**Six-axis palletizing arm with vacuum gripper**

**Who and why**
- Small packing shops stack cartons by hand at the end of a line. They buy from our catalogue, and install and teach the machine themselves.
- We want a six-axis robot arm on a floor stand, with a vacuum gripper for cartons.
- Middle price class: cost matters, but not before reliability. 1,000 a year.

**Work**
- 10 kg at the tool flange, gripper included. Reach 1,500 mm from the base axis to the wrist centre.
- Cartons up to 6 kg and 300 mm tall, with lids from 200 x 250 mm. A carton stays held when one edge of the gripper overhangs it by 20 mm.
- One carton every 8 s.
- At least 300° of swing about the base.
- Returns to a taught place within ±0.2 mm.

**Site**
- Complete with stand and gripper: 200 kg at most. The stand fits in a 1.7 m circle.
- Stands loose for demonstrations at teaching speed, at full reach and load. Fixed to the floor for work.
- Dry indoor hall, 0 to 40 °C. Body IP50, wrist IP54.

**Safety**
- ISO 10218-1. Holds its pose without power. Mechanical limits on the three main axes.

**Must fit**
- Tool face ISO 9409-1-50-4-M6.
- Our separate control cabinet, with six 220 V servo drives and a 24 V supply. Its cables end in a heavy-duty plug, size 24B, and a 17-pole M23 plug.
- Shop air at 5 to 7 bar, in 8 mm hose.

## Design

**What full reach costs**

I start with the arm held level. My mass budget is 14 kg for the upper arm, 25 kg for the elbow with its drives, 8 kg for the forearm and fork, 3 kg for the wrist and 10 kg at the flange. From the shoulder these act at about 0.32, 0.69, 1.1 and 1.35 m, the last for wrist and load together. That is 48 kg m, or 470 N m. The same sum about the elbow gives 140 N m.

The wrist's worst case is a 300 mm carton turned on its side. Its middle lies 0.44 m from the tilt axis, so it needs 6 x 9.81 x 0.44 = 26 N m. Gripper and wrist bring that to about 36 N m.

Reach follows from the links: 150 mm from base axis to shoulder, 635 mm to the elbow, then 710 mm along the forearm with a 90 mm rise. 150 + 635 + √(710² + 90²) = 1,501 mm.

**One-sided arm, no balancer**

A spring balancer would relieve the shoulder. But a 1.8 kW motor of 6 N m on a 121:1 cycloidal reducer gives 6 x 121 x 0.8 = 580 N m continuously, so I leave the balancer out.

An upper arm with two sides would be stiffer. The shoulder motor lies on the axis and reaches 219 mm out from the arm's middle plane, so the second side would have to pass outside it and the arm would be over 400 mm wide. I put the arm on one side, carried by the reducer's own angular-contact bearings, and bring the forearm back into the middle plane. The load then twists the upper arm: 46 kg x 9.81 x 0.137 m = 62 N m. A closed box resists twist well, so the arm is cast hollow with walls of roughly 8 to 11 mm, and the harness runs inside it.

**Getting cables through a turning base**

A base motor on the axis would be simplest, but it would block the middle. The harness would then wrap round the 114 mm radius drum and need about 660 mm of slack for 330°. I stand the 1.5 kW motor 84 mm to one side instead. It drives a hollow cycloidal reducer through a 19-tooth pinion and a 65-tooth gear, and a fixed tube with a 39 mm bore runs up the middle. The harness has 310 mm along the axis to twist in.

The total ratio is 32.54 x 65/19 = 111, which gives 425 N m. At full reach the inertia is about 62 kg m², so that torque accelerates the arm at 6.9 rad/s². The price is backlash: 0.2 mm at the gear's 65 mm radius, divided by 32.54, is 0.14 mm at full reach.

**Elbow and wrist**

The elbow has a 1 kW motor on an 81:1 cycloidal reducer: 3.2 x 81 x 0.8 = 207 N m against 140.

The forearm must turn ±180° with the wrist's cables inside it. A motor in line would fill the bore, so a 400 W motor sits above the axis and drives a hollow 50:1 strain-wave unit by belt. The unit bears 39 N m. An acetal liner with a 23 mm bore keeps the cables off its fast shaft.

At the tilt axis, a 100 mm long motor on the axis would stick out of one cheek. I lay it across the fork, 141 mm behind, and take a belt forward to a 100:1 strain-wave unit of 40 N m. A ball bearing in the other cheek shares the load. The last axis takes a 100 W motor directly on an 80:1 unit, which gives 11 N m to turn the carton. The tilt and tool-turning motors run at up to 4,330 and 4,500 rpm, of 5,000 allowed.

**Holding a carton by part of its lid**

A few large cups would weigh less, but one cup over the edge then loses much of the grip and much of the vacuum. I use 30 cups of 26 mm in five rows of six, over 166 x 210 mm, so they fit the smallest lid. Each has a 0.8 mm restrictor. A 20 mm overhang opens one row at most, which leaks 6 x 5 = 30 l/min of the ejector's 70. The other 24 cups hold about 15 N each, or 360 N against a 59 N carton.

**A stand that can be loose or anchored**

The stand is a welded cross of 120 x 50 x 3 mm tube, 1,470 mm across. Between two legs the tipping line is 0.56 m from the middle, so 158 kg and a 6 kg carton resist with 164 x 9.81 x 0.56 = 900 N m. The level arm, with the overhanging turret, takes about 590 N m of that. The shoulder's peak torque of 1,740 N m would tip it, so at work four M12 anchors, which the installer supplies, hold it. They are driven and tightened through 32 mm wells in the top of the tubes. Along one tube the pull on an anchor is about 1,740/1.38 = 1.3 kN.

**How the pieces are made**

At 1,000 a year, dies for castings as large as the turret and the upper arm would take too long to pay back. The large pieces are sand cast: the base in iron, where weight does no harm, and the moving links in A356 aluminium, heat treated. That asks for 1.5° of draft on most walls, 3 mm of stock on machined faces, and cores for the cable ways. The upper arm's two reducer seats are finished in one set-up, so that shoulder and elbow axes stay parallel.

Gears are hobbed and case hardened. Plates and brackets are laser cut from sheet. The covers show and have curved shapes, so they are moulded in ABS. Foam gaskets are die cut, and most lie 1.5 mm thick and squeezed to 1 mm against hard stops, so nobody has to judge the screw torque.

Motors, reducers, bearings, belts, cups, ejector and connectors are bought. Each motor comes with a spring brake and an absolute encoder.

**Stops**

A steel post in the base meets a polyurethane-sleeved pin under the turret at ±166°, just past the ±165° working range. Shoulder and elbow have polyurethane blocks between cast lugs. The turret's pin has a 20 mm end and a 30 mm shank, so a blow at full speed bends the end and spares the turret's bore. A set screw releases the pin for renewal.

**Building and servicing it**

The base reducer goes into the turret, and the base is screwed to it from below, followed by the cable tube. Then come the base motor, shoulder reducer, upper arm and shoulder motor. Elbow and wrist are built on the bench. The arm's harness arrives clipped to its connector panel and is drawn up bare; slit conduit and divisible glands close round it afterwards. The wrist has its own harness, joined by plugs under the elbow cover.

Pins through reamed holes set the zero of four axes, a key sets the forearm, and a gauge sets the tool flange. The encoders' backup cells come out with the connector box's lid. The forearm's belt is checked through a lidded window.

Air hose and gripper cable run beside the conduit in the upper arm, then hang in loops under the forearm so that the wrist keeps its range. They can snag, and a cell that needs less range should shorten them. A torn hose drops the carton, so before release the loops must be cut to the range that stacking cartons needs, and the cabinet must keep the wrist within it; whether they still snag has to be tested.

**Check against the brief**

- Payload of 10 kg at 1,500 mm: met by calculation at shoulder and elbow, not yet shown at the wrist. With the gripper pointing outward its 36 N m add to both sums: shoulder about 510 of 580 N m, elbow about 180 of 207, wrist about 36 of 39 and 40 with the carton centred. The wrist has the least in hand, 8% on estimated masses, so its parts and the gripper must be weighed before release. If they bring it past 39 N m, the gripper must get lighter or the forearm's reducer larger. The forearm's motor falls short sooner: less the reducer's drag of 0.55 N m, it turns (1.27 - 0.55) x 50 x 0.8 = 29 N m continuously, and more only for a short time. Its mean load over a cycle has to be worked out, and if that passes 29 N m, the motor must get larger.
- Carton sizes and overhang: lids fit; grip to be tested on real board.
- 8 s a carton: to be tested. The planned moves add up to 6.6 s, which leaves 1.4 s to grip and release.
- Swing: met, 330° against 300°.
- ±0.2 mm: to be tested. The base gears take 0.14 mm when a place is approached from both sides, and the reducers add their own.
- Mass: met, 158 of 200 kg. Stand: met, inside a 1.49 m circle where 1.7 m is allowed.
- Loose at teaching speed: met by estimate, 590 of 900 N m, or about 630 with the gripper pointing outward. Faster than that it must be anchored, so the cabinet must be set to stay at teaching speed until someone confirms with a key that all four anchors are tight.
- IP50, IP54 and 0 to 40 °C: to be tested. The wrist covers have no screw round their front end, so spray that first.
- ISO 10218-1: stops and brakes are there; the assessment is to be done. It must also settle what keeps a carton up when the shop air fails, as the ejector is specified without a check valve.
- Holding its pose without power: missed if a belt breaks. The forearm and tilt brakes act through belts, so a broken belt lets that axis drop. Before release both reducers need a spring brake on their input shaft that also closes when the belt breaks at work, which the motor's encoder doesn't notice. Against 36 N m it must hold at least 36/50 = 0.72 N m at the forearm's reducer and 36/100 = 0.36 N m at the tilt's. What notices the break has to be worked out, and where the brakes go: the forearm's must let the cable liner through, and the wrist cover leaves only 3.5 mm beyond the tilt reducer's shaft. The motors' own brakes have no stated torque yet: they must hold at least 510/121 = 4.2 N m at the shoulder and 180/81 = 2.2 N m at the elbow.
- Tool face, cabinet plugs and air hose: met, with four M6 threads on a 50 mm circle, size 24B and 17-pole M23 sockets, and 8 mm push-in ports. That the ejector works on 5 to 7 bar has to be confirmed with its maker.
- Reliability: missed while the long loops at the wrist can snag. How far forearm, tilt and tool must turn to reach every place on a pallet has to be worked out, and from that the length of each loop and the cabinet's limits.
- Price class: not costed.

The changes needed before release aren't in the model yet: it still has the long hose and cable loops and the wrist's full range, and it lacks the spring brakes on the forearm and tilt reducers' input shafts.

One more trade-off: the last axis is packed with grease at assembly and has no port, so renewing the grease means opening it.

design.py (build123d, millimetres) builds the pieces and their assembly, and ends with product, the parts list, where each made piece names the folder of its shop programs. Its other words: bodies: what moves as one, the first standing still; joins: how the copies of a body hold; joints: a tree, each at 0 in the pose drawn; couples: gears, screws, belts and cables; order: each copy with the way it comes from, and how far; show: about six seconds of the product at work; in_place: wound, tied or threaded where it sits; carries: the load of its use; yearly: how many are made in a year; spec: the ratings, loads, sizes and flows of such a product; drives: what moves each axis; tools: tool points with their payload; unit: two parts of one bought reducer or screw; harnesses: wires and cables with their ends, holds and runs, cut to length. Part 1 of 5:

FILE: design.py
"""Six-axis palletizing arm, 10 kg at 1,500 mm, on a cross stand, with a vacuum gripper."""
import math
from functools import cache
from typing import NamedTuple

from build123d import *


# ---------------------------------------------------------------- axes and pose
SHOULDER_X, SHOULDER_Z = 150, 440  # J2 from the middle of the foot
ARM_LENGTH = 635  # J2 to J3
ELBOW_RISE = 90  # J3 to the line of J4
FOREARM_LENGTH = 710  # J3 to J5, along J4
J1_POSE, J2_POSE, J3_POSE, J5_POSE = 5, -8.2, -10.2, -92  # from the zero of each axis; positive is left (J1), back (J2), down (J3) and up (J5)
LIMITS = {"J1": (-165, 165), "J2": (-95, 70), "J3": (-85, 75), "J4": (-180, 180), "J5": (-115, 115), "J6": (-360, 360)}
J3_STOPS = (-89, 77)  # where its buffers touch; the fork would meet the shoulder at 79

# ---------------------------------------------------------------- shop practice
DRAFT, COVER_WALL = 1.5, 2.5
STOCK = 3  # on machined faces of castings
LEAD_IN, SEAL_LEAD_IN = 0.5, (0.8, 2.2)  # of a bore; wide and deep, for 20 degrees, where an O-ring goes in
PLAY = 0.04  # off the diameter of a spigot
MILLED = 0.04  # on the diameter of a reducer's seat that is too wide for the boring head, and is finished by milling
PRESS, GLUE_GAP, END_PLAY = 0.02, 0.02, 0.5  # second bearings: the pressed ring, the sliding ring, and that one to its shoulder
PIN_PRESS = 0.04  # on the diameter of the J1 stop post
PITCH = {3: 0.5, 4: 0.7, 5: 0.8, 6: 1, 8: 1.25, 10: 1.5, 12: 1.75, 16: 2}
CLEAR = {3: 3.4, 4: 4.5, 5: 5.5, 6: 6.6, 8: 9, 10: 11, 12: 13.5, 16: 18}
CAP_HEAD = {3: (5.5, 2.5), 4: (7, 3), 5: (8.5, 4), 6: (10, 5), 8: (13, 6), 10: (16, 8), 12: (18, 10), 16: (24, 14)}  # across, key
BUTTON_HEAD = {3: (5.7, 1.65, 2), 4: (7.6, 2.2, 2.5), 5: (9.5, 2.75, 3)}  # across, high, key
WASHER = {8: (8.4, 16, 1.6), 10: (10.5, 20, 2), 12: (13, 24, 2.5), 16: (17, 30, 3)}  # ISO 7089: hole, across, thick
DOWEL = (6, 12)
# An axis is at zero where one pin passes through a reamed hole of one link into that of the next (J1, J2, J3, J5), where a key drops into the
# keyways of both (J4), or where a gauge that stands on two pins in the wrist body puts a third into the tool flange (J6).
ZERO_PIN, J1_ZERO_PIN, J2_ZERO_PIN, WRIST_ZERO_PIN = (6, 10), (8, 24), (6, 16), (4, 6)  # across, deep
ZERO_KEYWAY = (6, 3, 14)  # wide, deep, long: for a 6 x 6 key to DIN 6885
FOAM_T, GASKET_T, GASKET_LAND = 1.5, 1, 6  # closed-cell gaskets as cut, and as squeezed against a hard stop; width of a bed round a window
DRILL_RUN_ON = 2.5  # pitches of plain hole under a blind thread
UP = (Align.CENTER, Align.CENTER, Align.MIN)


class Holes(NamedTuple):
    """Like holes in one face, whose z points out of the metal."""
    face: Location
    points: list
    d: float
    depth: float
    kind: str = "clear"  # clear, blind, reamed, jig reamed, tapped or tapped through
    counterbore: tuple = ()  # across, deep
    pitch: float = 0  # of a fine thread


class Seat(NamedTuple):
    """A stepped bore: diameter and depth of each step, widest first."""
    face: Location
    steps: list
    at: tuple = (0, 0)
    sealed: tuple = ()  # the steps that an O-ring enters


class Reducer(NamedTuple):
    """A bought reducer. z = 0 is the motor side of its flange, and z points to the output."""
    flange: tuple  # across, thick
    pilot: tuple  # across, long
    nose: tuple  # across, end
    output: tuple  # across, face
    bolts: list
    bolt: int
    sunk: float  # depth of the counterbores
    threads: list  # in the output face: size, depth, places
    bore: float  # room for the input


class Motor(NamedTuple):
    """A bought servo motor. z = 0 is its flange, and z points along the shaft."""
    frame: float
    flange: float
    pilot: tuple  # across, long
    circle: float
    bolt: int
    shaft: tuple  # across, end
    key: tuple  # wide, long
    lengths: tuple  # stator, brake, encoder
    cap: float  # across the encoder


def ring(circle, count, start=0):
    return polar(circle / 2, *(start + 360 * k / count for k in range(count)))


def polar(radius, *angles):
    return [(radius * math.cos(math.radians(a)), radius * math.sin(math.radians(a))) for a in angles]


def grid(xs, ys):
    return [(x, y) for x in xs for y in ys]


def pair(half, middle=0):
    return middle - half, middle + half


def shifted(points, by):
    return [(x + by[0], y + by[1]) for x, y in points]


def facing(origin, normal, x_dir=(1, 0, 0)):
    return Plane(origin, x_dir, normal).location


def top(z):
    return facing((0, 0, z), (0, 0, 1))


def under(z):
    return facing((0, 0, z), (0, 0, -1))


def near(y):
    return facing((0, y, 0), (0, -1, 0))


def far(y, x=0, z=0):
    return facing((x, y, z), (0, 1, 0))


def front(x, z=0):
    return facing((x, 0, z), (1, 0, 0), (0, 1, 0))


def rear(x, z=0):
    return facing((x, 0, z), (-1, 0, 0), (0, -1, 0))


def flank(root, angle, radius, offset, side, height):
    """A place on the drafted side of a lug that rises from a root. The side lies beside a ray, and looks anticlockwise (1) or clockwise (-1)."""
    return root * Rot(0, 0, angle) * Pos(radius, offset) * Rot(side * (DRAFT - 90), 0, 0) * Pos(0, -side * height)


def beside(angle, offset, *radii):
    """Points on a line that runs an offset anticlockwise of a ray."""
    return shifted([polar(r, angle)[0] for r in radii], polar(offset, angle + 90)[0])


def belt_centres(belt, small, large):
    """Distance of two pulleys under a taut belt, all given by their teeth."""
    free, step = BELT_PITCH * (belt - (small + large) / 2), BELT_PITCH * (large - small) / math.pi
    return (free + math.sqrt(free ** 2 - 2 * step ** 2)) / 4


# ---------------------------------------------------------------- drives
J1_REDUCER = Reducer((222, 32), (182, 8), (182, 57), (160, 64), ring(204, 8, 22.5), 10, 0, [(10, 18, ring(130, 9))], 60.1)
J2_REDUCER = Reducer((222, 22), (186, 28), (180, 30), (150, 36), ring(204, 12), 8, 8,
                     [(10, 18, polar(62, *(a + b for a in (90, 210, 330) for b in (-19, 0, 19)))),
                      (8, 16, polar(44, *(a + b for a in (90, 210, 330) for b in (-11, 11))))], 36.1)
J3_REDUCER = Reducer((160, 18), (130, 22), (130, 26), (118, 34), ring(146, 12, 15), 6, 6, [(12, 20, grid(pair(39), (-25, 0, 25)))], 30.1)
J4_REDUCER = Reducer((115, 9), (90, 27.5), (90, 20), (76, 21), ring(102, 12), 4, 0, [(4, 6, ring(57, 12))], 35.1)
J4_RECESS, J4_SHAFT_LENGTH = (40, 2), 55.5  # in its output face; its hollow input
J5_REDUCER = Reducer((90, 8), (70, 12), (70, 16), (60, 20), ring(81, 12), 3, 0, [(4, 6, ring(44, 8))], 14.1)
J6_REDUCER = Reducer((110, 9), (80, 8), (84, 24), (72, 28), ring(100, 8, 22.5), 4, 4, [(4, 7, ring(50, 8, 22.5))], 18.1)
J6_NOSE_SCREWS = Holes(top(J6_REDUCER.nose[1]), ring(80, 12, 15), 5.5, 4)  # the sunk heads round its bearing
J1_MOTOR = Motor(100, 10, (95, 6), 115, 8, (19, 55), (6, 40), (125, 40, 35), 84)
J2_MOTOR = Motor(130, 14, (110, 6), 145, 8, (22, 55), (6, 36), (135, 45, 35), 84)
J3_MOTOR = Motor(80, 8, (70, 6), 90, 6, (19, 35), (6, 22), (100, 33, 24), 76)
WRIST_MOTOR = Motor(60, 7, (50, 3), 70, 5, (14, 30), (5, 20), (55, 26, 19), 58)  # J5
J4_MOTOR = WRIST_MOTOR._replace(lengths=(73, 26, 19), cap=40)
J6_MOTOR = Motor(40, 5, (30, 2.5), 46, 3, (8, 25), (2, 14), (54, 24, 20), 40)
J5_SHAFT = WRIST_MOTOR._replace(key=(5, 16))  # the J5 reducer's input ends like the motor's shaft
KEY_END = 3  # from a shaft's end to its key
# Angled plugs of the two large motors: across, place beside the middle, place behind the flange, reach
J1_PLUGS = {"power": (26, 2, 98, 74), "brake": (18, 28, 142, 38), "encoder": (22, -20, 183, 58)}
J2_PLUGS = {"power": (26, 28, 112, 74), "brake": (18, -30, 155, 36), "encoder": (22, 0, 198, 58)}
PLUG_COLLAR, PLUG_NUT, PLUG_LEG, PLUG_THREADS = 8, 6, 46, {"power": 23, "brake": 12, "encoder": 17}
CAP_CORNER = 18  # cut off each corner of their encoder caps
SOCKET_BLOCK, J3_SOCKET_BLOCK, SOCKET_H = (18, 21), (32, 21), 6  # shrouds of the sockets of the J3, J4 and J5 motors
# Their latched plugs: kind, mouth and place
SMALL_PLUGS = {"power": ("Micro-Fit 2x3", (10.4, 7.4), (0, 5)), "encoder": ("CLIK-Mate 7", (13, 6), (0, -6))}
J4_PLUGS = {**SMALL_PLUGS, "power": ("Mini-Fit 2x3", (14.3, 10.1), (0, 4))}
J3_PLUGS = {"power": ("Mega-Fit 2x2", (13.2, 13.5), (8, 0)), "brake": ("Micro-Fit 2x1", (7.4, 4.4), (-8, 5)), "encoder": ("CLIK-Mate 7", (13, 6), (-8, -5))}
J3_SOCKETS = facing((J3_MOTOR.frame / 2 + J3_SOCKET_BLOCK[1] / 2, 0, -84), (0, 0, 1), (0, -1, 0))
J4_SOCKETS = facing((J4_MOTOR.cap / 2 + 10, 0, 6 - sum(J4_MOTOR.lengths)), (0, 0, -1), (0, 1, 0))
WRIST_SOCKETS = facing((6, 0, -sum(WRIST_MOTOR.lengths) - SOCKET_H), (0, 0, -1), (0, 1, 0))
J6_COWL = (16, 7, 10)  # the J6 motor has flying leads, which leave this cowl along its side
J6_OUTLET = facing((J6_MOTOR.frame / 2 + 3, 0, -32), (0, 0, -1), (0, 1, 0))
INPUT_OVERHANG, HUB_OVERHANG = 28, 6  # of an input gear and a wave generator past the motor's shaft
GREASED = (J1_REDUCER, J2_REDUCER, J3_REDUCER, J6_REDUCER)  # open at both ends, so that their neighbours hold the grease; the J4 and J5 units come sealed
O_RING, O_GROOVE, O_RING_Z = 2, (2.6, 1.6), 3.5  # cord; groove wide, deep; place on a pilot
GEAR_MODULE, GEAR_TEETH, PINION_TEETH = 2, 65, 19
BACKLASH = 0.1  # off each gear: the pair bears 0.27 of radial error, of which the quench takes 0.13 at most and the two seats 0.02
GEAR_Z, GEAR_WIDTH, GEAR_BORE, GEAR_HUB, GEAR_BEARING_Z, TUBE_SEAL_Z = 238, 18, 60, 65, 260, 274
GEAR_LENGTH = GEAR_BEARING_Z - GEAR_Z - END_PLAY
PINION_WIDTH, PINION_HUB, PINION_LENGTH = 20, 32, 50
J1_MOTOR_Y = GEAR_MODULE * (GEAR_TEETH + PINION_TEETH) / 2
GEAR_HOLES = Holes(top(GEAR_WIDTH), ring(78, 6), CLEAR[5], GEAR_WIDTH, counterbore=(10, 6))
GEAR_BEARING, WRIST_BEARING, TUBE_SEAL = (60, 78, 10), (45, 58, 7), (45, 62, 8)  # bore, outside, wide
BELT_PITCH, BELT_WIDTH, BELT_BACK, BELT_LAND = 3, 6, 0.8, 0.38  # HTD 3M
BELT_TOOTH = [(-0.95, 0), (-0.8, 0.6), (-0.35, 1.1), (0.35, 1.1), (0.8, 0.6), (0.95, 0)]
GROOVE_WIDTH, GROOVE_DEPTH = 2, 1.3
J4_BELT, MOTOR_TEETH, J4_TEETH = 100, 44, 63
J5_BELT, J5_MOTOR_TEETH, J5_TEETH = 145, 52, 50
J4_CENTRES, J5_CENTRES = belt_centres(J4_BELT, MOTOR_TEETH, J4_TEETH), belt_centres(J5_BELT, J5_MOTOR_TEETH, J5_TEETH)
PULLEY_START, PULLEY_HUB, PULLEY_FLANGE, PULLEY_FACE = 12, 8, 1, 7
PULLEY_THREAD = Holes(far(14, 0, PULLEY_START + PULLEY_HUB / 2), [(0, 0)], 4, 7.5)
BELT_PLANE = PULLEY_START + PULLEY_HUB + PULLEY_FLANGE + PULLEY_FACE / 2  # from a motor's flange
MOTOR_PLATE, MOTOR_PLATE_T, TENSION_TRAVEL = (64, 88), 5, 3
MOTOR_PLATE_SLOTS = grid(pair(9), pair(35.5))
MOTOR_PLATE_THREADS = Holes(top(MOTOR_PLATE_T), ring(WRIST_MOTOR.circle, 4, 45), WRIST_MOTOR.bolt, MOTOR_PLATE_T, "tapped through")

# ---------------------------------------------------------------- stand
# Loose, it holds 900 N m: full reach and load at teaching speed. At work four M12 anchors hold it down: the floor is drilled, and each anchor driven
# and tightened, straight through a well in the top of the tube.
STAND_SPAN, STAND_W, STAND_H, STAND_WALL, STAND_CORNER = 1470, 120, 50, 3, 5
STAND_CAP_T, STAND_CAP_RIBS, STAND_BOSS_D = 3, (4, 8, 12), 28
FOOT_BOLTS = 300  # side of their square
FOOT_BOLT_R = FOOT_BOLTS / math.sqrt(2)
BEAM_HOLES = Holes(top(STAND_H), grid(pair(FOOT_BOLT_R), [0]), STAND_BOSS_D + 0.1, STAND_H)
LEG_HOLES = BEAM_HOLES._replace(points=[(FOOT_BOLT_R, 0)])
ANCHOR_R, ANCHOR_D, ANCHOR_PLATE, ANCHOR_PLATE_T = STAND_SPAN / 2 - 45, 14, (50, 108), 6
BEAM_ANCHORS = Holes(under(0), grid(pair(ANCHOR_R), [0]), ANCHOR_D, STAND_WALL)
LEG_ANCHORS = BEAM_ANCHORS._replace(points=[(ANCHOR_R, 0)])
ANCHOR_WELL, WELL_PLUG = 32, (35, 0.6, 7)  # passes a 19 mm socket; its flat black plug: across, thick, long
BEAM_WELLS, LEG_WELLS = (Holes(top(STAND_H), holes.points, ANCHOR_WELL, STAND_WALL) for holes in (BEAM_ANCHORS, LEG_ANCHORS))

# ---------------------------------------------------------------- base
FOOT_SIZE, FOOT_T, FOOT_CORNER, FOOT_PAD, FOOT_PAD_Z = 362, 22, 30, (112, 184), 30  # a corner pad runs from the bell to just past the sides
BASE_TOP, BASE_ROOF, BASE_NECK_R, BASE_SKIRT_R, BASE_WALL = 155, 132, 112, 168, 10
BOX_REAR, BOX_WIDTH, BOX_TOP, BOX_WALL = -258, 214, 124, 9  # connector box
BOX_WINDOW, BOX_WINDOW_Z, LID_X, LID_SIZE, LID_WINDOW = (186, 92), 60, -210, (84, 202), (56, 174)
WINDOW_CORNER = 8
FLOOR_PLATE, FLOOR_GASKET, FLOOR_SUNK = (332, 2), (312, 299), 2.5  # across and thick; outside and inside
BASE_FLOOR_SEAT = Seat(under(0), [(FLOOR_PLATE[0] + 1, FLOOR_SUNK), (FLOOR_GASKET[0] + 1, FLOOR_SUNK + GASKET_T)])
BASE_FLOOR_THREADS = Holes(under(FLOOR_SUNK), polar(161, *(a for k in range(4) for a in pair(20, 90 * k))), 4, 10, "tapped")  # heads between the stand's tubes
STOP_R, STOP_BOSS, STOP_POST = 138, (72, 66), (30, 37, 36)  # the post: across, high, sunk
SHEET_T = 3
CLIP_W, CLIP_T, CLIP_BEND, CLIP_SCREW, CLIP_END, CLIP_LEGS = 12, 1.4, 1, 17, 6, 3  # nylon P-clips
CLIP_D, CELL_CLIP_D = 19, 18  # round the harness, and round a cell, which it squeezes
CLIP_AXIS, CELL_AXIS = CLIP_D / 2 + CLIP_T, CELL_CLIP_D / 2 + CLIP_T
EARTH_Y, EARTH_Z, EARTH_LEDGE = 73, 76, (20, 40, 22)  # in the connector box, under the lid
BASE_EARTH_THREAD = Holes(top(EARTH_Z + 2), [(LID_X, EARTH_Y)], 5, 14, "tapped", counterbore=(22, 2))
FOOT_HOLES = Holes(top(FOOT_PAD_Z), grid(pair(FOOT_BOLTS / 2), pair(FOOT_BOLTS / 2)), CLEAR[16], FOOT_PAD_Z, counterbore=(36, 2))
FOOT_DOWEL_HOLES = Holes(top(FOOT_PAD_Z), [(130, -130), (-130, 130)], 6, FOOT_PAD_Z)  # pilots, to pin the robot to its seat once it is taught
BASE_SEAT = Seat(top(BASE_TOP), [(J1_REDUCER.output[0] + MILLED, 3), (50, BASE_TOP - BASE_ROOF + STOCK)])
BASE_SPOTFACE = Seat(under(BASE_ROOF - STOCK), [(156, STOCK), (BASE_SEAT.steps[1][0], STOCK + 3)], sealed=(1,))
BASE_CARRIER_HOLES = Holes(under(BASE_ROOF), J1_REDUCER.threads[0][2], CLEAR[10], BASE_TOP - BASE_ROOF)
BASE_TUBE_THREADS = Holes(under(BASE_ROOF), ring(66, 4, 45), 4, 9, "tapped")
BASE_STOP_SEAT = Seat(top(BASE_TOP), [(STOP_POST[0], STOP_POST[2])], (-STOP_R, 0))
DRAIN_ANGLE, DRAIN_Z = 100, 145
J1_ZERO_AT, BASE_ZERO_LUG = (-116, 42), (26, 40)  # behind the drum, on the far side
BASE_ZERO_HOLE = Holes(top(BASE_TOP), [J1_ZERO_AT], *J1_ZERO_PIN, "reamed")
BASE_DRAIN_THREAD = Holes(Rot(0, 0, DRAIN_ANGLE) * front(BASE_NECK_R + 1.5, DRAIN_Z), [(0, 0)], 10, 11, "tapped", pitch=1)
BASE_DRAIN = Holes(BASE_DRAIN_THREAD.face, [(0, 0)], 7, BASE_NECK_R + 3 - BASE_SEAT.steps[1][0] / 2)  # lets J1's grease out under the reducer
BASE_PLATE_THREADS = Holes(rear(BOX_REAR, BOX_WINDOW_Z), grid(pair(99), pair(50)), 4, 10, "tapped")
BASE_LID_THREADS = Holes(top(BOX_TOP), grid(pair(34, LID_X), pair(93)), 4, 8, "tapped")
CONNECTOR_PLATE = (210, 112)
POWER_SOCKET_AT, POWER_CUTOUT, SIGNAL_SOCKET_AT, SIGNAL_CUTOUT = (-20, 20), (112, 35), (72, 20), 20  # size 24B and M23
POWER_FLANGE, POWER_HOUSING, POWER_SCREWS = (140, 43), (120, 43), grid(pair(65), pair(16))
SOCKET_TAIL = 12
POWER_THREADS = Holes(top(SHEET_T), shifted(POWER_SCREWS, POWER_SOCKET_AT), 4, SHEET_T, "tapped through")  # a size 24B bulkhead housing takes M4
SOCKET_THREADS = Holes(top(SHEET_T), shifted(grid(pair(10), pair(10)), SIGNAL_SOCKET_AT), 3, SHEET_T, "tapped through")
TRAY_Z, TRAY_LENGTH, TRAY_WIDTH, TRAY_FLANGE, BEND_R = 18, 165, 160, 24, 3
TRAY_FLANGE_THREADS = Holes(rear(0), grid((-45, -15, 15, 45), [16]), 3, SHEET_T, "tapped through")
BOARD_SIZE, BOARD_T, BOARD_X, BOARD_LIFT = (70, 100), 1.6, 48, 8
BOARD_HOLES = Holes(top(BOARD_T), grid(pair(30), pair(45)), 3.2, BOARD_T)
TRAY_BOARD_THREADS = Holes(top(SHEET_T), shifted(BOARD_HOLES.points, (BOARD_X, 0)), 3, SHEET_T, "tapped through")
TRAY_CLIP_X = TRAY_LENGTH - 16
TRAY_CLIP_HOLE = Holes(top(SHEET_T), [(TRAY_CLIP_X, CLIP_SCREW)], CLEAR[5], SHEET_T)
EARTH_BAR, EARTH_BAR_AT, EARTH_WAYS, EARTH_PITCH = (92, 9, 10), (104, 72), 9, 8  # on the tray
EARTH_BAR_HOLES = Holes(top(EARTH_BAR[2]), grid(pair(EARTH_BAR[0] / 2 - 5), [0]), CLEAR[4], EARTH_BAR[2])
EARTH_WAY_XS = [EARTH_PITCH * (k - (EARTH_WAYS - 1) / 2) for k in range(EARTH_WAYS)]
TRAY_BAR_THREADS = Holes(top(SHEET_T), shifted(EARTH_BAR_HOLES.points, EARTH_BAR_AT), 4, SHEET_T, "tapped through")
CELL, CELL_AT = (18.5, 50), (-14, 30)  # under the lid
LID_CLIP_HOLES = Holes(top(SHEET_T), [(LID_X + side * (CELL_AT[0] + CLIP_SCREW), -side * CELL_AT[1]) for side in (-1, 1)], CLEAR[5], SHEET_T)
TUBE_D, TUBE_BORE, TUBE_TOP, TUBE_FLANGE, TUBE_RING_Z = 45, 39, 290, (78, 4), 4.5
TUBE_HOLES = Holes(under(-TUBE_FLANGE[1]), BASE_TUBE_THREADS.points, CLEAR[4], TUBE_FLANGE[1])
TUBE_BUSH_BORE, TUBE_BUSH_LENGTH, TUBE_BUSH_FLANGE = 33, 12, (43, 3)
TUBE_BUSH_BARB = (9, 1, 0.3)  # from the bush's flange, land, high
TUBE_GROOVE = (10, 2.5, 0.5)  # for that barb: its middle from each mouth, wide, deep
TUBE_GROOVE_ZS = (TUBE_GROOVE[0] - TUBE_FLANGE[1], TUBE_TOP - BASE_ROOF - TUBE_GROOVE[0])

# ---------------------------------------------------------------- turret
DRUM_Z, DRUM_TOP, DRUM_R, DRUM_LIP_R = 216, 295, 114, 118
GEAR_ROOM_D, GEAR_ROOM_TOP, PINION_ROOM_D, LOBE_WIDTH = 172, 272, 52, 114
PINION_ROOM_Z = 224  # its floor opens into the seat of the J1 reducer, above the O-ring
SHOULDER_R, SHOULDER_NEAR, SHOULDER_FAR, J2_SEAT_Y, J2_MOTOR_Y = 115, -59, 24, -62, 4
SHOULDER_NECK = [(75, DRUM_Z - STOCK - 2), (164, DRUM_Z - STOCK - 2), (164, 248), (236, 340), (200, SHOULDER_Z), (75, SHOULDER_Z)]
NECK_POCKET = [(122, 286, 6), (176, 286, 6), (204, 324, 6), (122, 324, 6)]
NECK_WELLS, NECK_WELL_Z = [(22, (STOP_R, 0)), (16, (133, -34))], DRUM_Z + 12  # cored down from it; a bent stop pin is driven out by the first
WEB, WEB_T = [(-97, 280), (-97, 312, 10), (35, 528, 10), (110, 528), (110, 280)], 18
WEB_BOSS, WEB_BOSS_D = (44, 524), 16
CABLE_PLATE, CABLE_PLATE_T, CABLE_PLATE_AT, CABLE_WINDOW = (104, 56), 4, (-2, 338), (36, 36)
CABLE_WINDOW_TAPER = 12  # it narrows from the gland's thread to the door of the hood
GLAND_THREAD = Holes(top(CABLE_PLATE_T), [(0, 0)], 32, CABLE_PLATE_T, "tapped through", pitch=1.5)
GLAND_H, GLAND_BORE = 24, 21
J2_STOPS, J2_STOP_R, J2_STOP_Y = [(180, -1), (297, 1)], 127, -90  # angle of each block, and the way it looks
J2_BUFFER, J2_LUG = (26, 28, 20), (28, 36)  # along the ray, wide, thick; the cast lug behind it
BUFFER_FLOOR, BUFFER_SCREW = 4, 5  # under the sunk screw of a J2 or J3 buffer
SHOULDER_SIDE = near(SHOULDER_NEAR) * Pos(SHOULDER_X, SHOULDER_Z)
TURRET_BUFFER_THREADS = [Holes(flank(SHOULDER_SIDE, angle, J2_STOP_R, -side * J2_BUFFER[2] / 2, side, SHOULDER_NEAR - J2_STOP_Y - J2_BUFFER[1] / 2),
                               [(0, 0)], BUFFER_SCREW, 10, "tapped") for angle, side in J2_STOPS]
STOP_PIN, J1_BUFFER_D, STOP_WASHER = (20, 44, 60), 36, (8.4, 24, 2)  # the pin: across, high, sunk
STOP_SHANK, STOP_CONE, STOP_GROOVE = 30, 4, (44, 8, 2)  # its sunk end, the length of the cone to that, and the groove in it: place, wide, deep
STOP_PIN_THREAD = Holes(top(STOP_PIN[1]), [(0, 0)], 8, 12, "tapped")
TURRET_STOP_SEAT = Seat(under(DRUM_Z), [(STOP_SHANK, STOP_PIN[2])], (STOP_R, 0))
STOP_CHEEK, STOP_CHEEK_Y = (56, 60), 34  # backs that seat on the far side
TURRET_STOP_THREAD = Holes(far(STOP_CHEEK_Y, STOP_R, DRUM_Z + STOP_GROOVE[0]), [(0, 0)], 6, STOP_CHEEK_Y - STOP_SHANK / 2 + 1, "tapped through")
STOP_SET_SCREW = 20
LIP_LUG_ANGLE, LIP_LUG_R, LIP_LUG = -54, 124, (20, 14)  # on the drum's lip
J1_ZERO_EAR = 24  # wide and high
TURRET_J1_ZERO_HOLE = Holes(under(DRUM_Z), [(J1_ZERO_AT[0], -J1_ZERO_AT[1])], J1_ZERO_PIN[0], J1_ZERO_EAR - STOCK, "reamed")
J2_ZERO_ANGLE, J2_ZERO_R, J2_ZERO_EAR = 47, 127, (30, 20)  # behind the upper arm
TURRET_J2_ZERO_HOLE = Holes(SHOULDER_SIDE * Pos(0, 0, -3), polar(J2_ZERO_R, J2_ZERO_ANGLE), *J2_ZERO_PIN, "reamed")
J1_INPUT_THREADS = Holes(under(DRUM_Z - GEAR_Z), GEAR_HOLES.points, 5, 10)
TURRET_J1_SEAT = Seat(under(DRUM_Z), [(J1_REDUCER.pilot[0] + MILLED, 10)], sealed=(0,))
TURRET_BEARING_SEAT = Seat(under(GEAR_BEARING_Z), [(GEAR_BEARING[1] - PRESS, GEAR_BEARING[2]), (72, 12),
                                                   (TUBE_SEAL[1], TUBE_SEAL_Z + TUBE_SEAL[2] - GEAR_BEARING_Z), (50, DRUM_TOP + 8 - GEAR_BEARING_Z)])
TURRET_BOSS_D = 98
TURRET_CASE_THREADS = Holes(under(DRUM_Z), J1_REDUCER.bolts, 10, 21, "tapped")
TURRET_MOTOR_SEAT = Seat(top(DRUM_TOP), [(J1_MOTOR.pilot[0], 7)], (0, J1_MOTOR_Y), sealed=(0,))
TURRET_MOTOR_THREADS = Holes(top(DRUM_TOP), shifted(ring(J1_MOTOR.circle, 4, 45), (0, J1_MOTOR_Y)), 8, 15, "tapped")
TURRET_BRACKET_THREAD = Holes(top(DRUM_TOP), [(-38, -16)], 4, 10, "tapped")
TURRET_PILLAR_THREAD = Holes(top(DRUM_TOP), [(-42, 0)], 5, 10, "tapped")
TURRET_GREASE_PORT = Holes(top(DRUM_TOP), grid([-81], pair(8)), 10, DRUM_TOP - GEAR_ROOM_TOP + 6, "tapped through", pitch=1)  # filler and vent; the outlet is in the base
TURRET_DECK = [(-90, -44), (44, -44), (45, 0), (44, 34), (-90, 34, 4), (-91, 0)]
TURRET_FACED = [(-96, -38), (32, -38, 25), (32, 27), (66, 27), (66, 150), (-96, 150)]
TURRET_J2_SEAT = Seat(near(J2_SEAT_Y), [(J2_REDUCER.pilot[0] + MILLED, 30)], (SHOULDER_X, SHOULDER_Z), sealed=(0,))
TURRET_J2_THREADS = Holes(near(J2_SEAT_Y), shifted(J2_REDUCER.bolts, (SHOULDER_X, SHOULDER_Z)), 8, 18, "tapped")
TURRET_PLATE_THREADS = Holes(near(J2_SEAT_Y), shifted(grid(pair(45), pair(21)), CABLE_PLATE_AT), 4, 10, "tapped")
TURRET_J2_MOTOR_SEAT = Seat(far(J2_MOTOR_Y + STOCK, SHOULDER_X, SHOULDER_Z), [(178, STOCK), (J2_MOTOR.pilot[0], 24)], sealed=(1,))
TURRET_J2_MOTOR_THREADS = Holes(far(J2_MOTOR_Y, SHOULDER_X, SHOULDER_Z), ring(J2_MOTOR.circle, 4, 45), 8, 13, "tapped")
J2_WALL_Y, J2_CUP_D = -16, 196
TURRET_J2_GREASE_PORT = Holes(far(J2_MOTOR_Y, SHOULDER_X, SHOULDER_Z), [(77, 0)], 10, J2_MOTOR_Y - J2_WALL_Y, "tapped through", pitch=1)
BRACKET_X, BRACKET_Y, BRACKET_FOOT, BRACKET_WIDTH, BRACKET_H = -18, -6, 32, 36, 88
BRACKET_CLIP_Z = 80  # leaves the harness 310 along J1 to twist in
BRACKET_CLIP_HOLE = Holes(rear(0), [(-CLIP_SCREW - BRACKET_Y, BRACKET_CLIP_Z)], CLEAR[5], SHEET_T)
BRACKET_NOTCH = (26, 42)  # passes the arm's branch
# The hood over the cable tube, behind the web
HOOD_X, HOOD_Y, HOOD_CORNERS, HOOD_DRAFT = (-72, 30), (-35, 30), (6, 21, 6, 6), 1
HOOD_FOAM, HOOD_GASKET_T, PILLAR = 3, 2, (8, 120, 10)  # its gasket as cut and as squeezed; its pillar: across flats, long, thread
HOOD_Z, HOOD_H = DRUM_TOP + HOOD_GASKET_T, SHEET_T + PILLAR[1] + COVER_WALL - HOOD_GASKET_T
TURRET_HOOD_THREADS = Holes(top(DRUM_TOP), grid([-79], pair(23)), 4, 10, "tapped")
HOOD_EAR_HOLES = Holes(top(COVER_WALL), TURRET_HOOD_THREADS.points, CLEAR[4], COVER_WALL + HOOD_GASKET_T)
HOOD_TOP_HOLE = Holes(top(HOOD_H), TURRET_PILLAR_THREAD.points, CLEAR[5], COVER_WALL)
PILLAR_THREAD = Holes(top(PILLAR[1]), [(0, 0)], 5, PILLAR[2])
HOOD_DOOR, HOOD_DOOR_X, WEB_GASKET, WEB_GASKET_Z = (28, 57), -6, (42, 64, 10), 330.5  # toward the web's window: wide, high; the foam between the two
GROMMET, GROMMET_LIP = (14, 37), 2  # the slot that each grommet fills: wide, high
GROMMET_HOLES = {"power": (9.5, 13), "brake": (4.2, 23), "encoder": (3.5, 31)}  # across, height
HOOD_SLOTS = [at * Rot(0, -HOOD_DRAFT, 0) * front(0) for at in (Pos(-56, HOOD_Y[1]) * Rot(0, 0, 90), Pos(HOOD_X[1], 14))]  # for J1 and J2

# ---------------------------------------------------------------- upper arm
ARM_HUB_R, ARM_TOP_R, ARM_SIDE_R = 89, 68, 2200
ARM_INNER, ARM_PARTING, ARM_OUTER, ARM_SLOPE, ARM_EDGE = -94, -104, -183, 2, 13
ARM_POCKETS = [(0, 77, -118), (ARM_LENGTH, 60.5, -112)]  # height, radius, floor
ARM_DISC_R, ARM_DISC_Y, ARM_RIBS, ARM_RIB_T = 88, -85, (0, 45, 90, 135, 180), 7
# The cable way: height, width, inner and outer side
ARM_ROOM = [(40, 92, -124, -172), (95, 96, -122, -171), (150, 114, -102, -168), (270, 96, -102, -163), (390, 89, -102, -159),
            (500, 94, -102, -156), (545, 92, -116, -155), (600, 90, -117, -153)]
ARM_GROOVE_Z, ARM_GROOVE_LENGTH, ARM_GROOVE_DEPTH, ARM_GROOVE_R = 312, 370, 3, 40
ARM_PAD, ARM_PADS = (68, 25), [(107, -183), (517, -168)]
TIE_SLOT, TIE_SLOTS = (4, 6), (-22, -10, 10, 22)
TIE_BARS, TIE_BAR, TIE_BAR_SCREWS = [(82, -179, -168), (563, -162, -151)], (80, 14, 5), 66  # height, screw seat, boss
ARM_STOP = (116, 137, 41, 102, -68)  # radii, angles and face of the lug that meets the stop blocks at 73.5 and -99.5 degrees
ARM_J2_ZERO_HOLE = Holes(far(ARM_STOP[4]), polar(J2_ZERO_R, -J2_ZERO_ANGLE), J2_ZERO_PIN[0], ARM_STOP[4] - ARM_PARTING + 1, "reamed")
ARM_RIM_THREAD = Holes(near(ARM_OUTER - 2), polar(82, -36), 4, 10, "tapped")
J3_ZERO_AT, ZERO_EAR_D = (99, 3), 14
ARM_J3_ZERO_HOLE = Holes(near(ARM_PARTING), shifted([J3_ZERO_AT], (0, ARM_LENGTH)), *ZERO_PIN, "jig reamed")
J3_BUFFER, J3_STOP_R, J3_STOP_Y = (20, 22, 22), 104, (-90, -67)  # along the ray, wide, thick; where the lugs of arm and elbow overlap
ELBOW_LUG, ELBOW_LUG_SIZE, ELBOW_TAB_ANGLE = (100, 12), (48, 44), 136  # the elbow's two stop lugs
# The two sides of the arm's lug, which the elbow's lug and its tab come to, a buffer between: angle and offset
ARM_LUG_SIDES = [(-J3_STOPS[1], -29.3), (ELBOW_TAB_ANGLE - J3_STOPS[0], 21)]
ARM_LUG_HEEL = 16  # so far behind its buffer the lug keeps its full width, round the thread
ARM_BUFFER_THREAD = Holes(flank(far(ARM_PARTING, 0, ARM_LENGTH), -ARM_LUG_SIDES[0][0], J3_STOP_R, -ARM_LUG_SIDES[0][1], -1, sum(J3_STOP_Y) / 2 - ARM_PARTING),
                          [(0, 0)], BUFFER_SCREW, 10, "tapped")
ARM_J2_SEAT = Seat(far(ARM_INNER), [(J2_REDUCER.output[0] + MILLED, 4)])
ARM_J3_SEAT = Seat(far(ARM_DISC_Y, 0, ARM_LENGTH), [(J3_REDUCER.nose[0] + 6, 2), (J3_REDUCER.output[0] + MILLED, 7)])  # the first step clears the turning case
ARM_FLOORS = [Seat(near(floor - STOCK), [(2 * r - 4, STOCK)], (0, z)) for z, r, floor in ARM_POCKETS]
ARM_J2_HOLES = [Holes(near(ARM_POCKETS[0][2]), points, CLEAR[m], 20) for m, _, points in J2_REDUCER.threads]
ARM_J3_HOLES = Holes(near(ARM_POCKETS[1][2]), shifted(J3_REDUCER.threads[0][2], (0, ARM_LENGTH)), CLEAR[12], 20)
ARM_GREASE_PORTS = [Holes(near(floor), [(0, z)], 10, 20, "tapped through", pitch=1) for z, _, floor in ARM_POCKETS]
ARM_PAD_THREADS = [Holes(near(y), grid(pair(21), [z]), 6, 7, "tapped") for z, y in ARM_PADS]
ARM_TIE_HOLES = [Holes(near(seat - 2), grid(pair(TIE_BAR_SCREWS / 2), [z]), CLEAR[5], boss - seat + 2, counterbore=(11, 2)) for z, seat, boss in TIE_BARS]
TIE_BAR_THREADS = Holes(top(TIE_BAR[2]), grid(pair(TIE_BAR_SCREWS / 2), [0]), 5, TIE_BAR[2], "tapped through")

# ---------------------------------------------------------------- elbow
ELBOW_DRUM_R, ELBOW_NEAR, ELBOW_FAR, ELBOW_WALL = 90, -82, 84, 7
J3_SEAT_Y, J3_WALL_Y, J3_MOTOR_Y, J3_CUP_D = -58, -32, -14, 160
NOSE_X, NOSE_D, NOSE_WALL_X = 195, 127, 166
HATCH_SLOPE, HATCH_OUT, HATCH_MIDDLE, HATCH_SIZE, HATCH_CORNER = 50, 95, 89, (214, 130), 22
HATCH = Rot(0, -HATCH_SLOPE, 0) * Pos(HATCH_MIDDLE, 0, HATCH_OUT)
HATCH_WINDOW, HATCH_WINDOW_AT, HATCH_RIM = (150, 102), (22, 0), 12
# Sections fanned from the hatch to the nose: lower end, upper end, width, corner radius
ELBOW_ROWS = [((10, 2), (100, 206), 134, 30), ((112, 6), (148, 190), 133, 42), ((160, 21), (172, 171), 130, 54), ((186, 30), (186, 150), 120, 57)]
GLAND_AT, GLAND_Y, GLAND_FLANGE = (66, 137), -70, (78, 4)
J4_PLATE_X, J4_MOTOR_Z = 106, ELBOW_RISE + J4_CENTRES
ELBOW_BOSSES = [(grid([72], pair(24)), 222, 18, 8), (grid([127], pair(22)), 205, 12, 5), ([(173, 0)], 185, 18, 8)]  # places, top, across, thread
ELBOW_TAB = [*beside(ELBOW_TAB_ANGLE, 0, 84), (*beside(ELBOW_TAB_ANGLE, 0, 115)[0], 3), (-62, 93, 8), (-20, 96, 8), (0, 84)]
ELBOW_BUFFER_THREAD = Holes(flank(near(J3_STOP_Y[1]), ELBOW_TAB_ANGLE, J3_STOP_R, 0, 1, (J3_STOP_Y[1] - J3_STOP_Y[0]) / 2), [(0, 0)], BUFFER_SCREW, 10, "tapped")
ELBOW_FACED_D = 184
ELBOW_J3_ZERO_HOLE = Holes(near(J3_STOP_Y[0]), [J3_ZERO_AT], *ZERO_PIN, "jig reamed")
ELBOW_KEYWAY = far(NOSE_D / 2, NOSE_X, ELBOW_RISE) * Rot(0, 0, 180)
DRUM_PAD, DRUM_PAD_AT, DRUM_PAD_Y = (12, 34), (-88, -12), -62  # on the back of the drum
BELT_WINDOW_AT, BELT_WINDOW_D, BELT_WINDOW_Y, BELT_LID = (132, 116), 50, 68, (82, 2)  # on the far side, to lay and pluck the J4 belt
ELBOW_LID_THREADS = Holes(far(BELT_WINDOW_Y, *BELT_WINDOW_AT), ring(71, 3, 60), 4, 7, "tapped")
ELBOW_J3_SEAT = Seat(near(ELBOW_NEAR), [(J3_REDUCER.flange[0] + 2, J3_SEAT_Y - ELBOW_NEAR), (J3_REDUCER.pilot[0] + MILLED, J3_WALL_Y - ELBOW_NEAR)], sealed=(1,))
ELBOW_J3_THREADS = Holes(near(J3_SEAT_Y), J3_REDUCER.bolts, 6, 15, "tapped")
ELBOW_MOTOR_SEAT = Seat(far(J3_MOTOR_Y + STOCK), [(124, STOCK), (J3_MOTOR.pilot[0], J3_MOTOR_Y - J3_WALL_Y + STOCK)], sealed=(1,))
ELBOW_MOTOR_THREADS = Holes(far(J3_MOTOR_Y), ring(J3_MOTOR.circle, 4, 45), 6, 12, "tapped")
ELBOW_GREASE_PORTS = Holes(far(J3_MOTOR_Y), grid(pair(52), [0]), 10, J3_MOTOR_Y - J3_WALL_Y, "tapped through", pitch=1)
SHIELD_D, SHIELD_T, SHIELD_GAP, SHIELD_BOSS = 172, 2, 0.5, (12, 16)  # closes the cup round the J3 motor
ELBOW_SHIELD_THREADS = Holes(far(ELBOW_FAR), ring(158, 4, 45), 4, 8, "tapped")
ELBOW_J4_SEAT = Seat(front(NOSE_X, ELBOW_RISE), [(J4_REDUCER.pilot[0], NOSE_X - NOSE_WALL_X)])
ELBOW_J4_THREADS = Holes(front(NOSE_X, ELBOW_RISE), J4_REDUCER.bolts, 4, 13, "tapped")
ELBOW_PLATE_THREADS = Holes(rear(J4_PLATE_X, J4_MOTOR_Z), [(y, x) for x, y in MOTOR_PLATE_SLOTS], 4, 9, "tapped")
ELBOW_COVER_THREADS = Holes(HATCH, grid((-78, 44), pair(58)), 4, 8.6, "tapped")
ELBOW_EARTH_THREADS = Holes(HATCH, grid([-72], (-36, -20)), 4, 10, "tapped")  # on the bare face under the cover
ELBOW_GLAND_THREADS = Holes(near(GLAND_Y), shifted(ring(66, 4), GLAND_AT), 4, 14, "tapped through")
ELBOW_BOSS_THREADS = [Holes(top(z), points, m, 1.25 * m, "tapped") for points, z, _, m in ELBOW_BOSSES]
ELBOW_NOSE_THREAD = Holes(near(-NOSE_D / 2 - 2), [(172, ELBOW_RISE)], 5, 12, "tapped", counterbore=(11, 3))  # for a hose clip; a screw blanks it
ELBOW_BRIDGE, FORK_BRIDGE, BRIDGE_D, HORN = (102, 82), (-187, -12), 9, (7, 12)  # cast bars, each with a horn that the harness is tied to
ELBOW_CABLE_WINDOW = (25, 40, 30, 24)  # x, y, long, wide: to the J3 motor
ELBOW_COVER_H, ELBOW_COVER_CROWN, ELBOW_COVER_SHIFT, ELBOW_COVER_SKIRT = 34, (168, 104), -1, 8
ELBOW_COVER_SPINE = [((172, 72), 26), ((154, 50), 38)]  # the ridge along its crown: size and height, at its sunk root and at its top
ELBOW_COVER_FOOT_D, ELBOW_GASKET_W = 7.5, 13
ELBOW_COVER_HOLES = Holes(top(COVER_WALL), ELBOW_COVER_THREADS.points, CLEAR[4], COVER_WALL + GASKET_T)

# ---------------------------------------------------------------- forearm, along x from J3
COLLAR_START, COLLAR_END, COLLAR_WEB, COLLAR_SPIGOT = NOSE_X + 1, 245, 227.5, (80, 4)
J4_OUTPUT_X = NOSE_X + J4_REDUCER.output[1]
COLLAR_HOLES = Holes(front(COLLAR_WEB), J4_REDUCER.threads[0][2], CLEAR[4], COLLAR_WEB - J4_OUTPUT_X)
COLLAR_THREADS = Holes(front(COLLAR_END), ring(106, 6), 6, 14, "tapped")
COLLAR_LINER_THREADS = Holes(front(COLLAR_WEB), ring(38, 3), 3, 6, "tapped")
COLLAR_DOWEL = Holes(front(COLLAR_END), [(0, 53)], DOWEL[0], DOWEL[1] / 2, "reamed")
COLLAR_KEYWAY = far(NOSE_D / 2, COLLAR_START)
LINER_D, LINER_BORE, LINER_FLANGE, LINER_START = 27, 23, (46, 3), 114
LINER_HOLES = Holes(under(-LINER_FLANGE[1]), ring(38, 3, 60), CLEAR[3], LINER_FLANGE[1])
COLLAR_FLOOR, COLLAR_FLOOR_D, COLLAR_PILOT_H = J4_OUTPUT_X - COLLAR_START, 93, 1.8
COLLAR_REAR_SEAT = Seat(rear(COLLAR_START), [(117, 14), (COLLAR_FLOOR_D, COLLAR_FLOOR - COLLAR_PILOT_H), (36, COLLAR_FLOOR + 2), (LINER_D, COLLAR_WEB - COLLAR_START)])
COLLAR_FRONT_SEAT = Seat(front(COLLAR_END + COLLAR_SPIGOT[1]), [(70, COLLAR_END + COLLAR_SPIGOT[1] - COLLAR_WEB)])
J4_INPUT_X, J4_INPUT_D, J4_INPUT_BORE, J4_INPUT_CIRCLE = NOSE_X - 33.5, 42, 29, 35.5
J4_INPUT_THREADS = Holes(under(J4_INPUT_X - NOSE_X), ring(J4_INPUT_CIRCLE, 6), 3, 9)
J4_BELT_X = J4_PLATE_X - MOTOR_PLATE_T + BELT_PLANE
J4_PULLEY_LENGTH = J4_INPUT_X - J4_BELT_X + PULLEY_FACE / 2
J4_PULLEY_HOLES = Holes(top(J4_PULLEY_LENGTH), ring(J4_INPUT_CIRCLE, 6), CLEAR[3], J4_PULLEY_LENGTH)
J4_PULLEY_SEAT = Seat(under(-3), [(J4_INPUT_D, 3), (J4_INPUT_BORE, J4_PULLEY_LENGTH + 3)])
FOREARM_END, FOREARM_NECK_D, FOREARM_SPIGOT = 506, 96, (60, 4)
FOREARM_SKIN = [(NOSE_D / 2, 261, 4), (43, 284, 25), (36.5, 474, 25), (FOREARM_NECK_D / 2, 493, 6)]  # radius, place, blend
FOREARM_ROOM = [(34, 262), (37, 290, 20), (30.5, 474, 10), (25, 492, 10)]
FOREARM_SEAT = Seat(rear(COLLAR_END), [(COLLAR_SPIGOT[0], COLLAR_SPIGOT[1] + 0.5)])
FOREARM_REAR_HOLES = Holes(front(COLLAR_END + 13), COLLAR_THREADS.points, CLEAR[6], 13)

FOREARM_FRONT_HOLES = Holes(rear(FOREARM_END - 10), ring(84, 6, 30), CLEAR[5], 10)
FOREARM_DOWELS = [Holes(face, points, DOWEL[0], DOWEL[1] / 2 + 0.2, "reamed")
                  for face, points in ((rear(COLLAR_END), COLLAR_DOWEL.points), (front(FOREARM_END), [(40, 0)]))]
FOREARM_SCALLOPS = [Holes(FOREARM_REAR_HOLES.face * Pos(0, 0, 26), ring(140, 6), 45, 26),  # as wide as a T-slot cutter leaves them
                    Holes(FOREARM_FRONT_HOLES.face * Pos(0, 0, 26), ring(104, 6, 30), 30, 26)]

# ---------------------------------------------------------------- wrist, about the wrist centre
FORK_R, FORK_REAR_R, FORK_SPAN, FORK_HALF, FORK_RIM = 60, 56, 141, 71, 8
FORK_GAP, FORK_GAP_X, FORK_FLOOR, FORK_ROOM_X = 57, -92, 65, -100
FORK_NECK_X = FOREARM_END - FOREARM_LENGTH
FORK_BOSS_R, FORK_BOSS_Y, J5_SEAT_Y, J5_PLATE_Y, FORK_SHELF_T = 51, -41, -49, -58, 10
FORK_MOTOR_WINDOW, FORK_NECK_BORE = (70, 62), 44
WRIST_SCREW_EDGE = 5.5
WRIST_COVER_POINTS = [*((-FORK_SPAN * k, side * (FORK_R - WRIST_SCREW_EDGE - (FORK_R - FORK_REAR_R) * k)) for k in (0, 0.5, 1) for side in (-1, 1)),
                      (WRIST_SCREW_EDGE - FORK_SPAN - FORK_REAR_R, 0)]
FORK_COVER_THREADS = [Holes(face, WRIST_COVER_POINTS, 3, 8, "tapped") for face in (near(-FORK_HALF), far(FORK_HALF))]
FORK_J5_SEAT = Seat(near(-FORK_FLOOR), [(J5_REDUCER.flange[0] + 2, FORK_FLOOR + J5_SEAT_Y), (J5_REDUCER.nose[0], FORK_FLOOR + FORK_BOSS_Y)])
FORK_J5_THREADS = Holes(near(J5_SEAT_Y), J5_REDUCER.bolts, 3, FORK_BOSS_Y - J5_SEAT_Y, "tapped through")
FORK_PLATE_THREADS = Holes(near(J5_PLATE_Y), shifted(MOTOR_PLATE_SLOTS, (-J5_CENTRES, 0)), 4, FORK_SHELF_T, "tapped through")
TRUNNION_Y, TRUNNION_FLANGE, TRUNNION_D, TRUNNION_BORE, TRUNNION_CIRCLE = 63, (79, 3), 60, 37, 70
TRUNNION_FLOAT = 0.4  # in its hole: the bearing centres it on the reducer's axis, and then its screws are tightened
FORK_TRUNNION_SEAT = Seat(far(FORK_FLOOR), [(82, FORK_FLOOR - TRUNNION_Y), (TRUNNION_D, FORK_FLOOR - FORK_GAP)])
FORK_TRUNNION_THREADS = Holes(far(TRUNNION_Y), ring(TRUNNION_CIRCLE, 4, 45), 4, TRUNNION_Y - FORK_GAP, "tapped through")
FORK_NECK_SEAT = Seat(rear(FORK_NECK_X), [(FOREARM_SPIGOT[0], FOREARM_SPIGOT[1] + 0.5)])
FORK_NECK_THREADS = Holes(rear(FORK_NECK_X), FOREARM_FRONT_HOLES.points, 5, 12, "tapped")
FORK_DOWEL = Holes(rear(FORK_NECK_X), [(-x, y) for x, y in FOREARM_DOWELS[1].points], DOWEL[0], DOWEL[1] / 2, "reamed")
J5_ZERO_R, ZERO_BOSS, ZERO_BOSS_Y = 54, (52, 12), 54  # the fork's hole lies under the gasket
FORK_ZERO_BOSS_D = 10  # walls that hole off from the room under the wire cover
FORK_ZERO_HOLE = Holes(far(FORK_HALF), [(J5_ZERO_R, 0)], WRIST_ZERO_PIN[0], FORK_HALF - FORK_GAP + 1, "reamed")
WRIST_ZERO_HOLES = Holes(far(ZERO_BOSS_Y, 0, -J5_ZERO_R), grid((-20, 0, 20), [0]), *WRIST_ZERO_PIN, "reamed")  # the outer two carry the gauge of J6
# A bare strip under the wire cover, over the cross wall, takes two earth screws and the clip of the J6 leads
FORK_STRIP, FORK_STRIP_SIZE, LEAD_CLIP_AXIS, LEAD_CLIP_SCREW = far(FORK_FLOOR - 2, -95), (16, 92), 3.5 + CLIP_T, 11
FORK_EARTH_THREADS = Holes(FORK_STRIP, grid([0], (-30, -12)), 4, 8, "tapped")
FORK_CLIP_THREAD = Holes(FORK_STRIP, [(0, 24)], 4, 8, "tapped")
TRUNNION_HOLES = Holes(top(TRUNNION_FLANGE[1]), FORK_TRUNNION_THREADS.points, CLEAR[4], TRUNNION_FLANGE[1])
TRUNNION_JACKS = Holes(top(TRUNNION_FLANGE[1]), ring(TRUNNION_CIRCLE, 2), 4, TRUNNION_FLANGE[1], "tapped through")  # to draw it out with its bearing
TRUNNION_SEAT = Seat(top(TRUNNION_FLANGE[1]), [(TRUNNION_BORE, 27)])
WRIST_COVER_H, WRIST_COVER_EDGE, WRIST_COVER_PANEL, COVER_FOOT_D = 22, 9, (160, 32), 5.4
WRIST_COVER_HOLES = Holes(top(COVER_WALL), WRIST_COVER_POINTS, CLEAR[3], COVER_WALL + GASKET_T)
WRIST_SECTION, WRIST_CORNER, WRIST_TOP, WRIST_BOTTOM, WRIST_FLANGE_TOP = (88, 72), 22, 55, -68, -56
WRIST_ROOM, WRIST_PAD_Y, WRIST_BOSS_Y, WRIST_PAD_D = (76, 56), -39, 48, 72
WRIST_OUTPUT_SEAT = Seat(near(WRIST_PAD_Y), [(J5_REDUCER.output[0], 2)])
WRIST_BEARING_SEAT = Seat(far(WRIST_BOSS_Y), [(WRIST_BEARING[1] + GLUE_GAP, WRIST_BEARING[2] + 3.5), (54, 23), (53, WRIST_BOSS_Y + 30)])
GUIDE_SPIGOT, GUIDE_FLANGE, GUIDE_END, GUIDE_D, GUIDE_BORE = 8, (57, 2), 89, 33, 29
GUIDE_Y = WRIST_BOSS_Y - WRIST_BEARING_SEAT.steps[0][1] - GUIDE_SPIGOT
GUIDE_TIE_Y, GUIDE_TIE_ANGLE = 80, 90
GUIDE_WINDOW = Holes(Rot(0, 0, GUIDE_TIE_ANGLE - 62) * front(GUIDE_D / 2, GUIDE_TIE_Y - GUIDE_Y - 4), [(0, 0)], 20, 6)
GUIDE_TIE_HOLES = Holes(Rot(0, 0, GUIDE_TIE_ANGLE) * front(GUIDE_D / 2, GUIDE_TIE_Y - GUIDE_Y), grid([0], pair(4.5)), 4, 3)
GUIDE_SEAT = Seat(top(GUIDE_END - GUIDE_Y), [(GUIDE_BORE, GUIDE_END - GUIDE_Y)])
GUIDE_PLAY = 0.3  # acetal grows 0.2 more than its seat beside the warm motor
GUIDE_KEY_HOLE = Holes(front(WRIST_BEARING_SEAT.steps[1][0] / 2, GUIDE_SPIGOT / 2), [(0, 0)], 4.1, 9, "blind")
WRIST_GUIDE_THREAD = Holes(Pos(0, GUIDE_Y + GUIDE_SPIGOT / 2) * front(WRIST_PAD_D / 2 + 3), [(0, 0)], 4, 13, "tapped through", counterbore=(9, 4))
WRIST_OUTPUT_HOLES = Holes(near(WRIST_PAD_Y + 2), J5_REDUCER.threads[0][2], CLEAR[4], 7)
WRIST_J6_SEAT = Seat(under(WRIST_BOTTOM), [(88, 9)])
WRIST_J6_THREADS = Holes(under(WRIST_BOTTOM), J6_REDUCER.bolts, 4, 8, "tapped")
J6_SEAT_Z, J6_MOTOR_Z = -72, -52
J6_BOSS, J6_MOTOR_RING = (70, 52), 33  # under the motor: across, and across its flats; bore of the O-ring in it
J6_EARTH_THREAD = Holes(top(J6_MOTOR_Z), [(28, 0)], 4, 7, "tapped")
J6_MOUNT_HOLES = Holes(under(J6_SEAT_Z), J6_REDUCER.bolts, CLEAR[4], WRIST_BOTTOM - J6_SEAT_Z)
J6_MOUNT_SEAT = Seat(under(J6_SEAT_Z), [(J6_REDUCER.pilot[0], 9), (J6_MOTOR.pilot[0], J6_MOTOR_Z - J6_SEAT_Z)], sealed=(0,))
J6_MOUNT_THREADS = Holes(top(J6_MOTOR_Z), ring(J6_MOTOR.circle, 4, 45), J6_MOTOR.bolt, 8, "tapped")  # blind, over the grease
J6_OUTPUT_Z = J6_SEAT_Z - J6_REDUCER.output[1]
FLANGE_Z, FLANGE_D, FLANGE_RECESS = -122, 63, (31.5, 6)  # ISO 9409-1-50-4-M6
FLANGE_OUTPUT_SEAT = Seat(top(J6_OUTPUT_Z + 3), [(J6_REDUCER.output[0], 3)])
FLANGE_TOOL_SEAT = Seat(under(FLANGE_Z), [FLANGE_RECESS, (20, J6_OUTPUT_Z - FLANGE_Z)])
FLANGE_HOLES = Holes(under(FLANGE_Z), J6_REDUCER.threads[0][2], CLEAR[4], J6_OUTPUT_Z - FLANGE_Z, counterbore=(8, 8))
FLANGE_THREADS = Holes(under(FLANGE_Z), ring(50, 4, 45), 6, 10, "tapped")
FLANGE_DOWEL = Holes(under(FLANGE_Z), [(25, 0)], DOWEL[0], DOWEL[1] / 2 + 0.2, "reamed")
FLANGE_ZERO_HOLE = Holes(far(FLANGE_D / 2, 0, FLANGE_Z + 6), [(0, 0)], *WRIST_ZERO_PIN, "jig reamed")

# ---------------------------------------------------------------- gripper
ADAPTER_D, ADAPTER_Z = 75, -142
POST_D, POST_FLANGE, POST_Z = 44, (70, 6), -196
YOKE_SIZE, YOKE_T = (100, 90), 8
RAIL_X, RAIL_SECTION, RAIL_LENGTH = 35, (30, 20), 232
RAIL_TOP = POST_Z - YOKE_T
RAIL_Z, LID_TOP = RAIL_TOP - RAIL_SECTION[1] / 2, RAIL_TOP - RAIL_SECTION[1]
SIDE_PLATE, SIDE_PLATE_T = (184, 42), 5
MANIFOLD, MANIFOLD_LID_T, CUP_PLATE_T, CHANNEL, GASKET_BED = (168, 222), 6, 8, (6, 3), 16
CUP_PLATE_TOP = LID_TOP - MANIFOLD_LID_T
CUP_D, CUP_H, CUP_STEM, CUP_PITCH, CUP_COUNT = 26, 44, 10, (28, 46), (6, 5)
CUP_BORE, CUP_RESTRICTOR = 2.5, 0.8  # an open cup leaks 5 l/min: with a row of six open, the others keep -0.5 bar
CUP_XS, CUP_YS = ([pitch * (k - (count - 1) / 2) for k in range(count)] for pitch, count in zip(CUP_PITCH, CUP_COUNT))
EJECTOR, EJECTOR_AT, VACUUM_PORT, SENSOR_AT = (18, 84, 50), (-70, 23), (0, CUP_YS[0]), (-98, -42)
EJECTOR_FEET, EJECTOR_PORT_Z, VACUUM_ELBOW_H, SENSOR_H = shifted(grid([0], pair(CUP_PITCH[1])), EJECTOR_AT), 42, 50, 38
EJECTOR_SOCKETS = [Pos(0, y, 0) * rear(-EJECTOR[0] / 2 - 4, 14) for y in pair(14)]  # M8, for the sensor and the cabinet
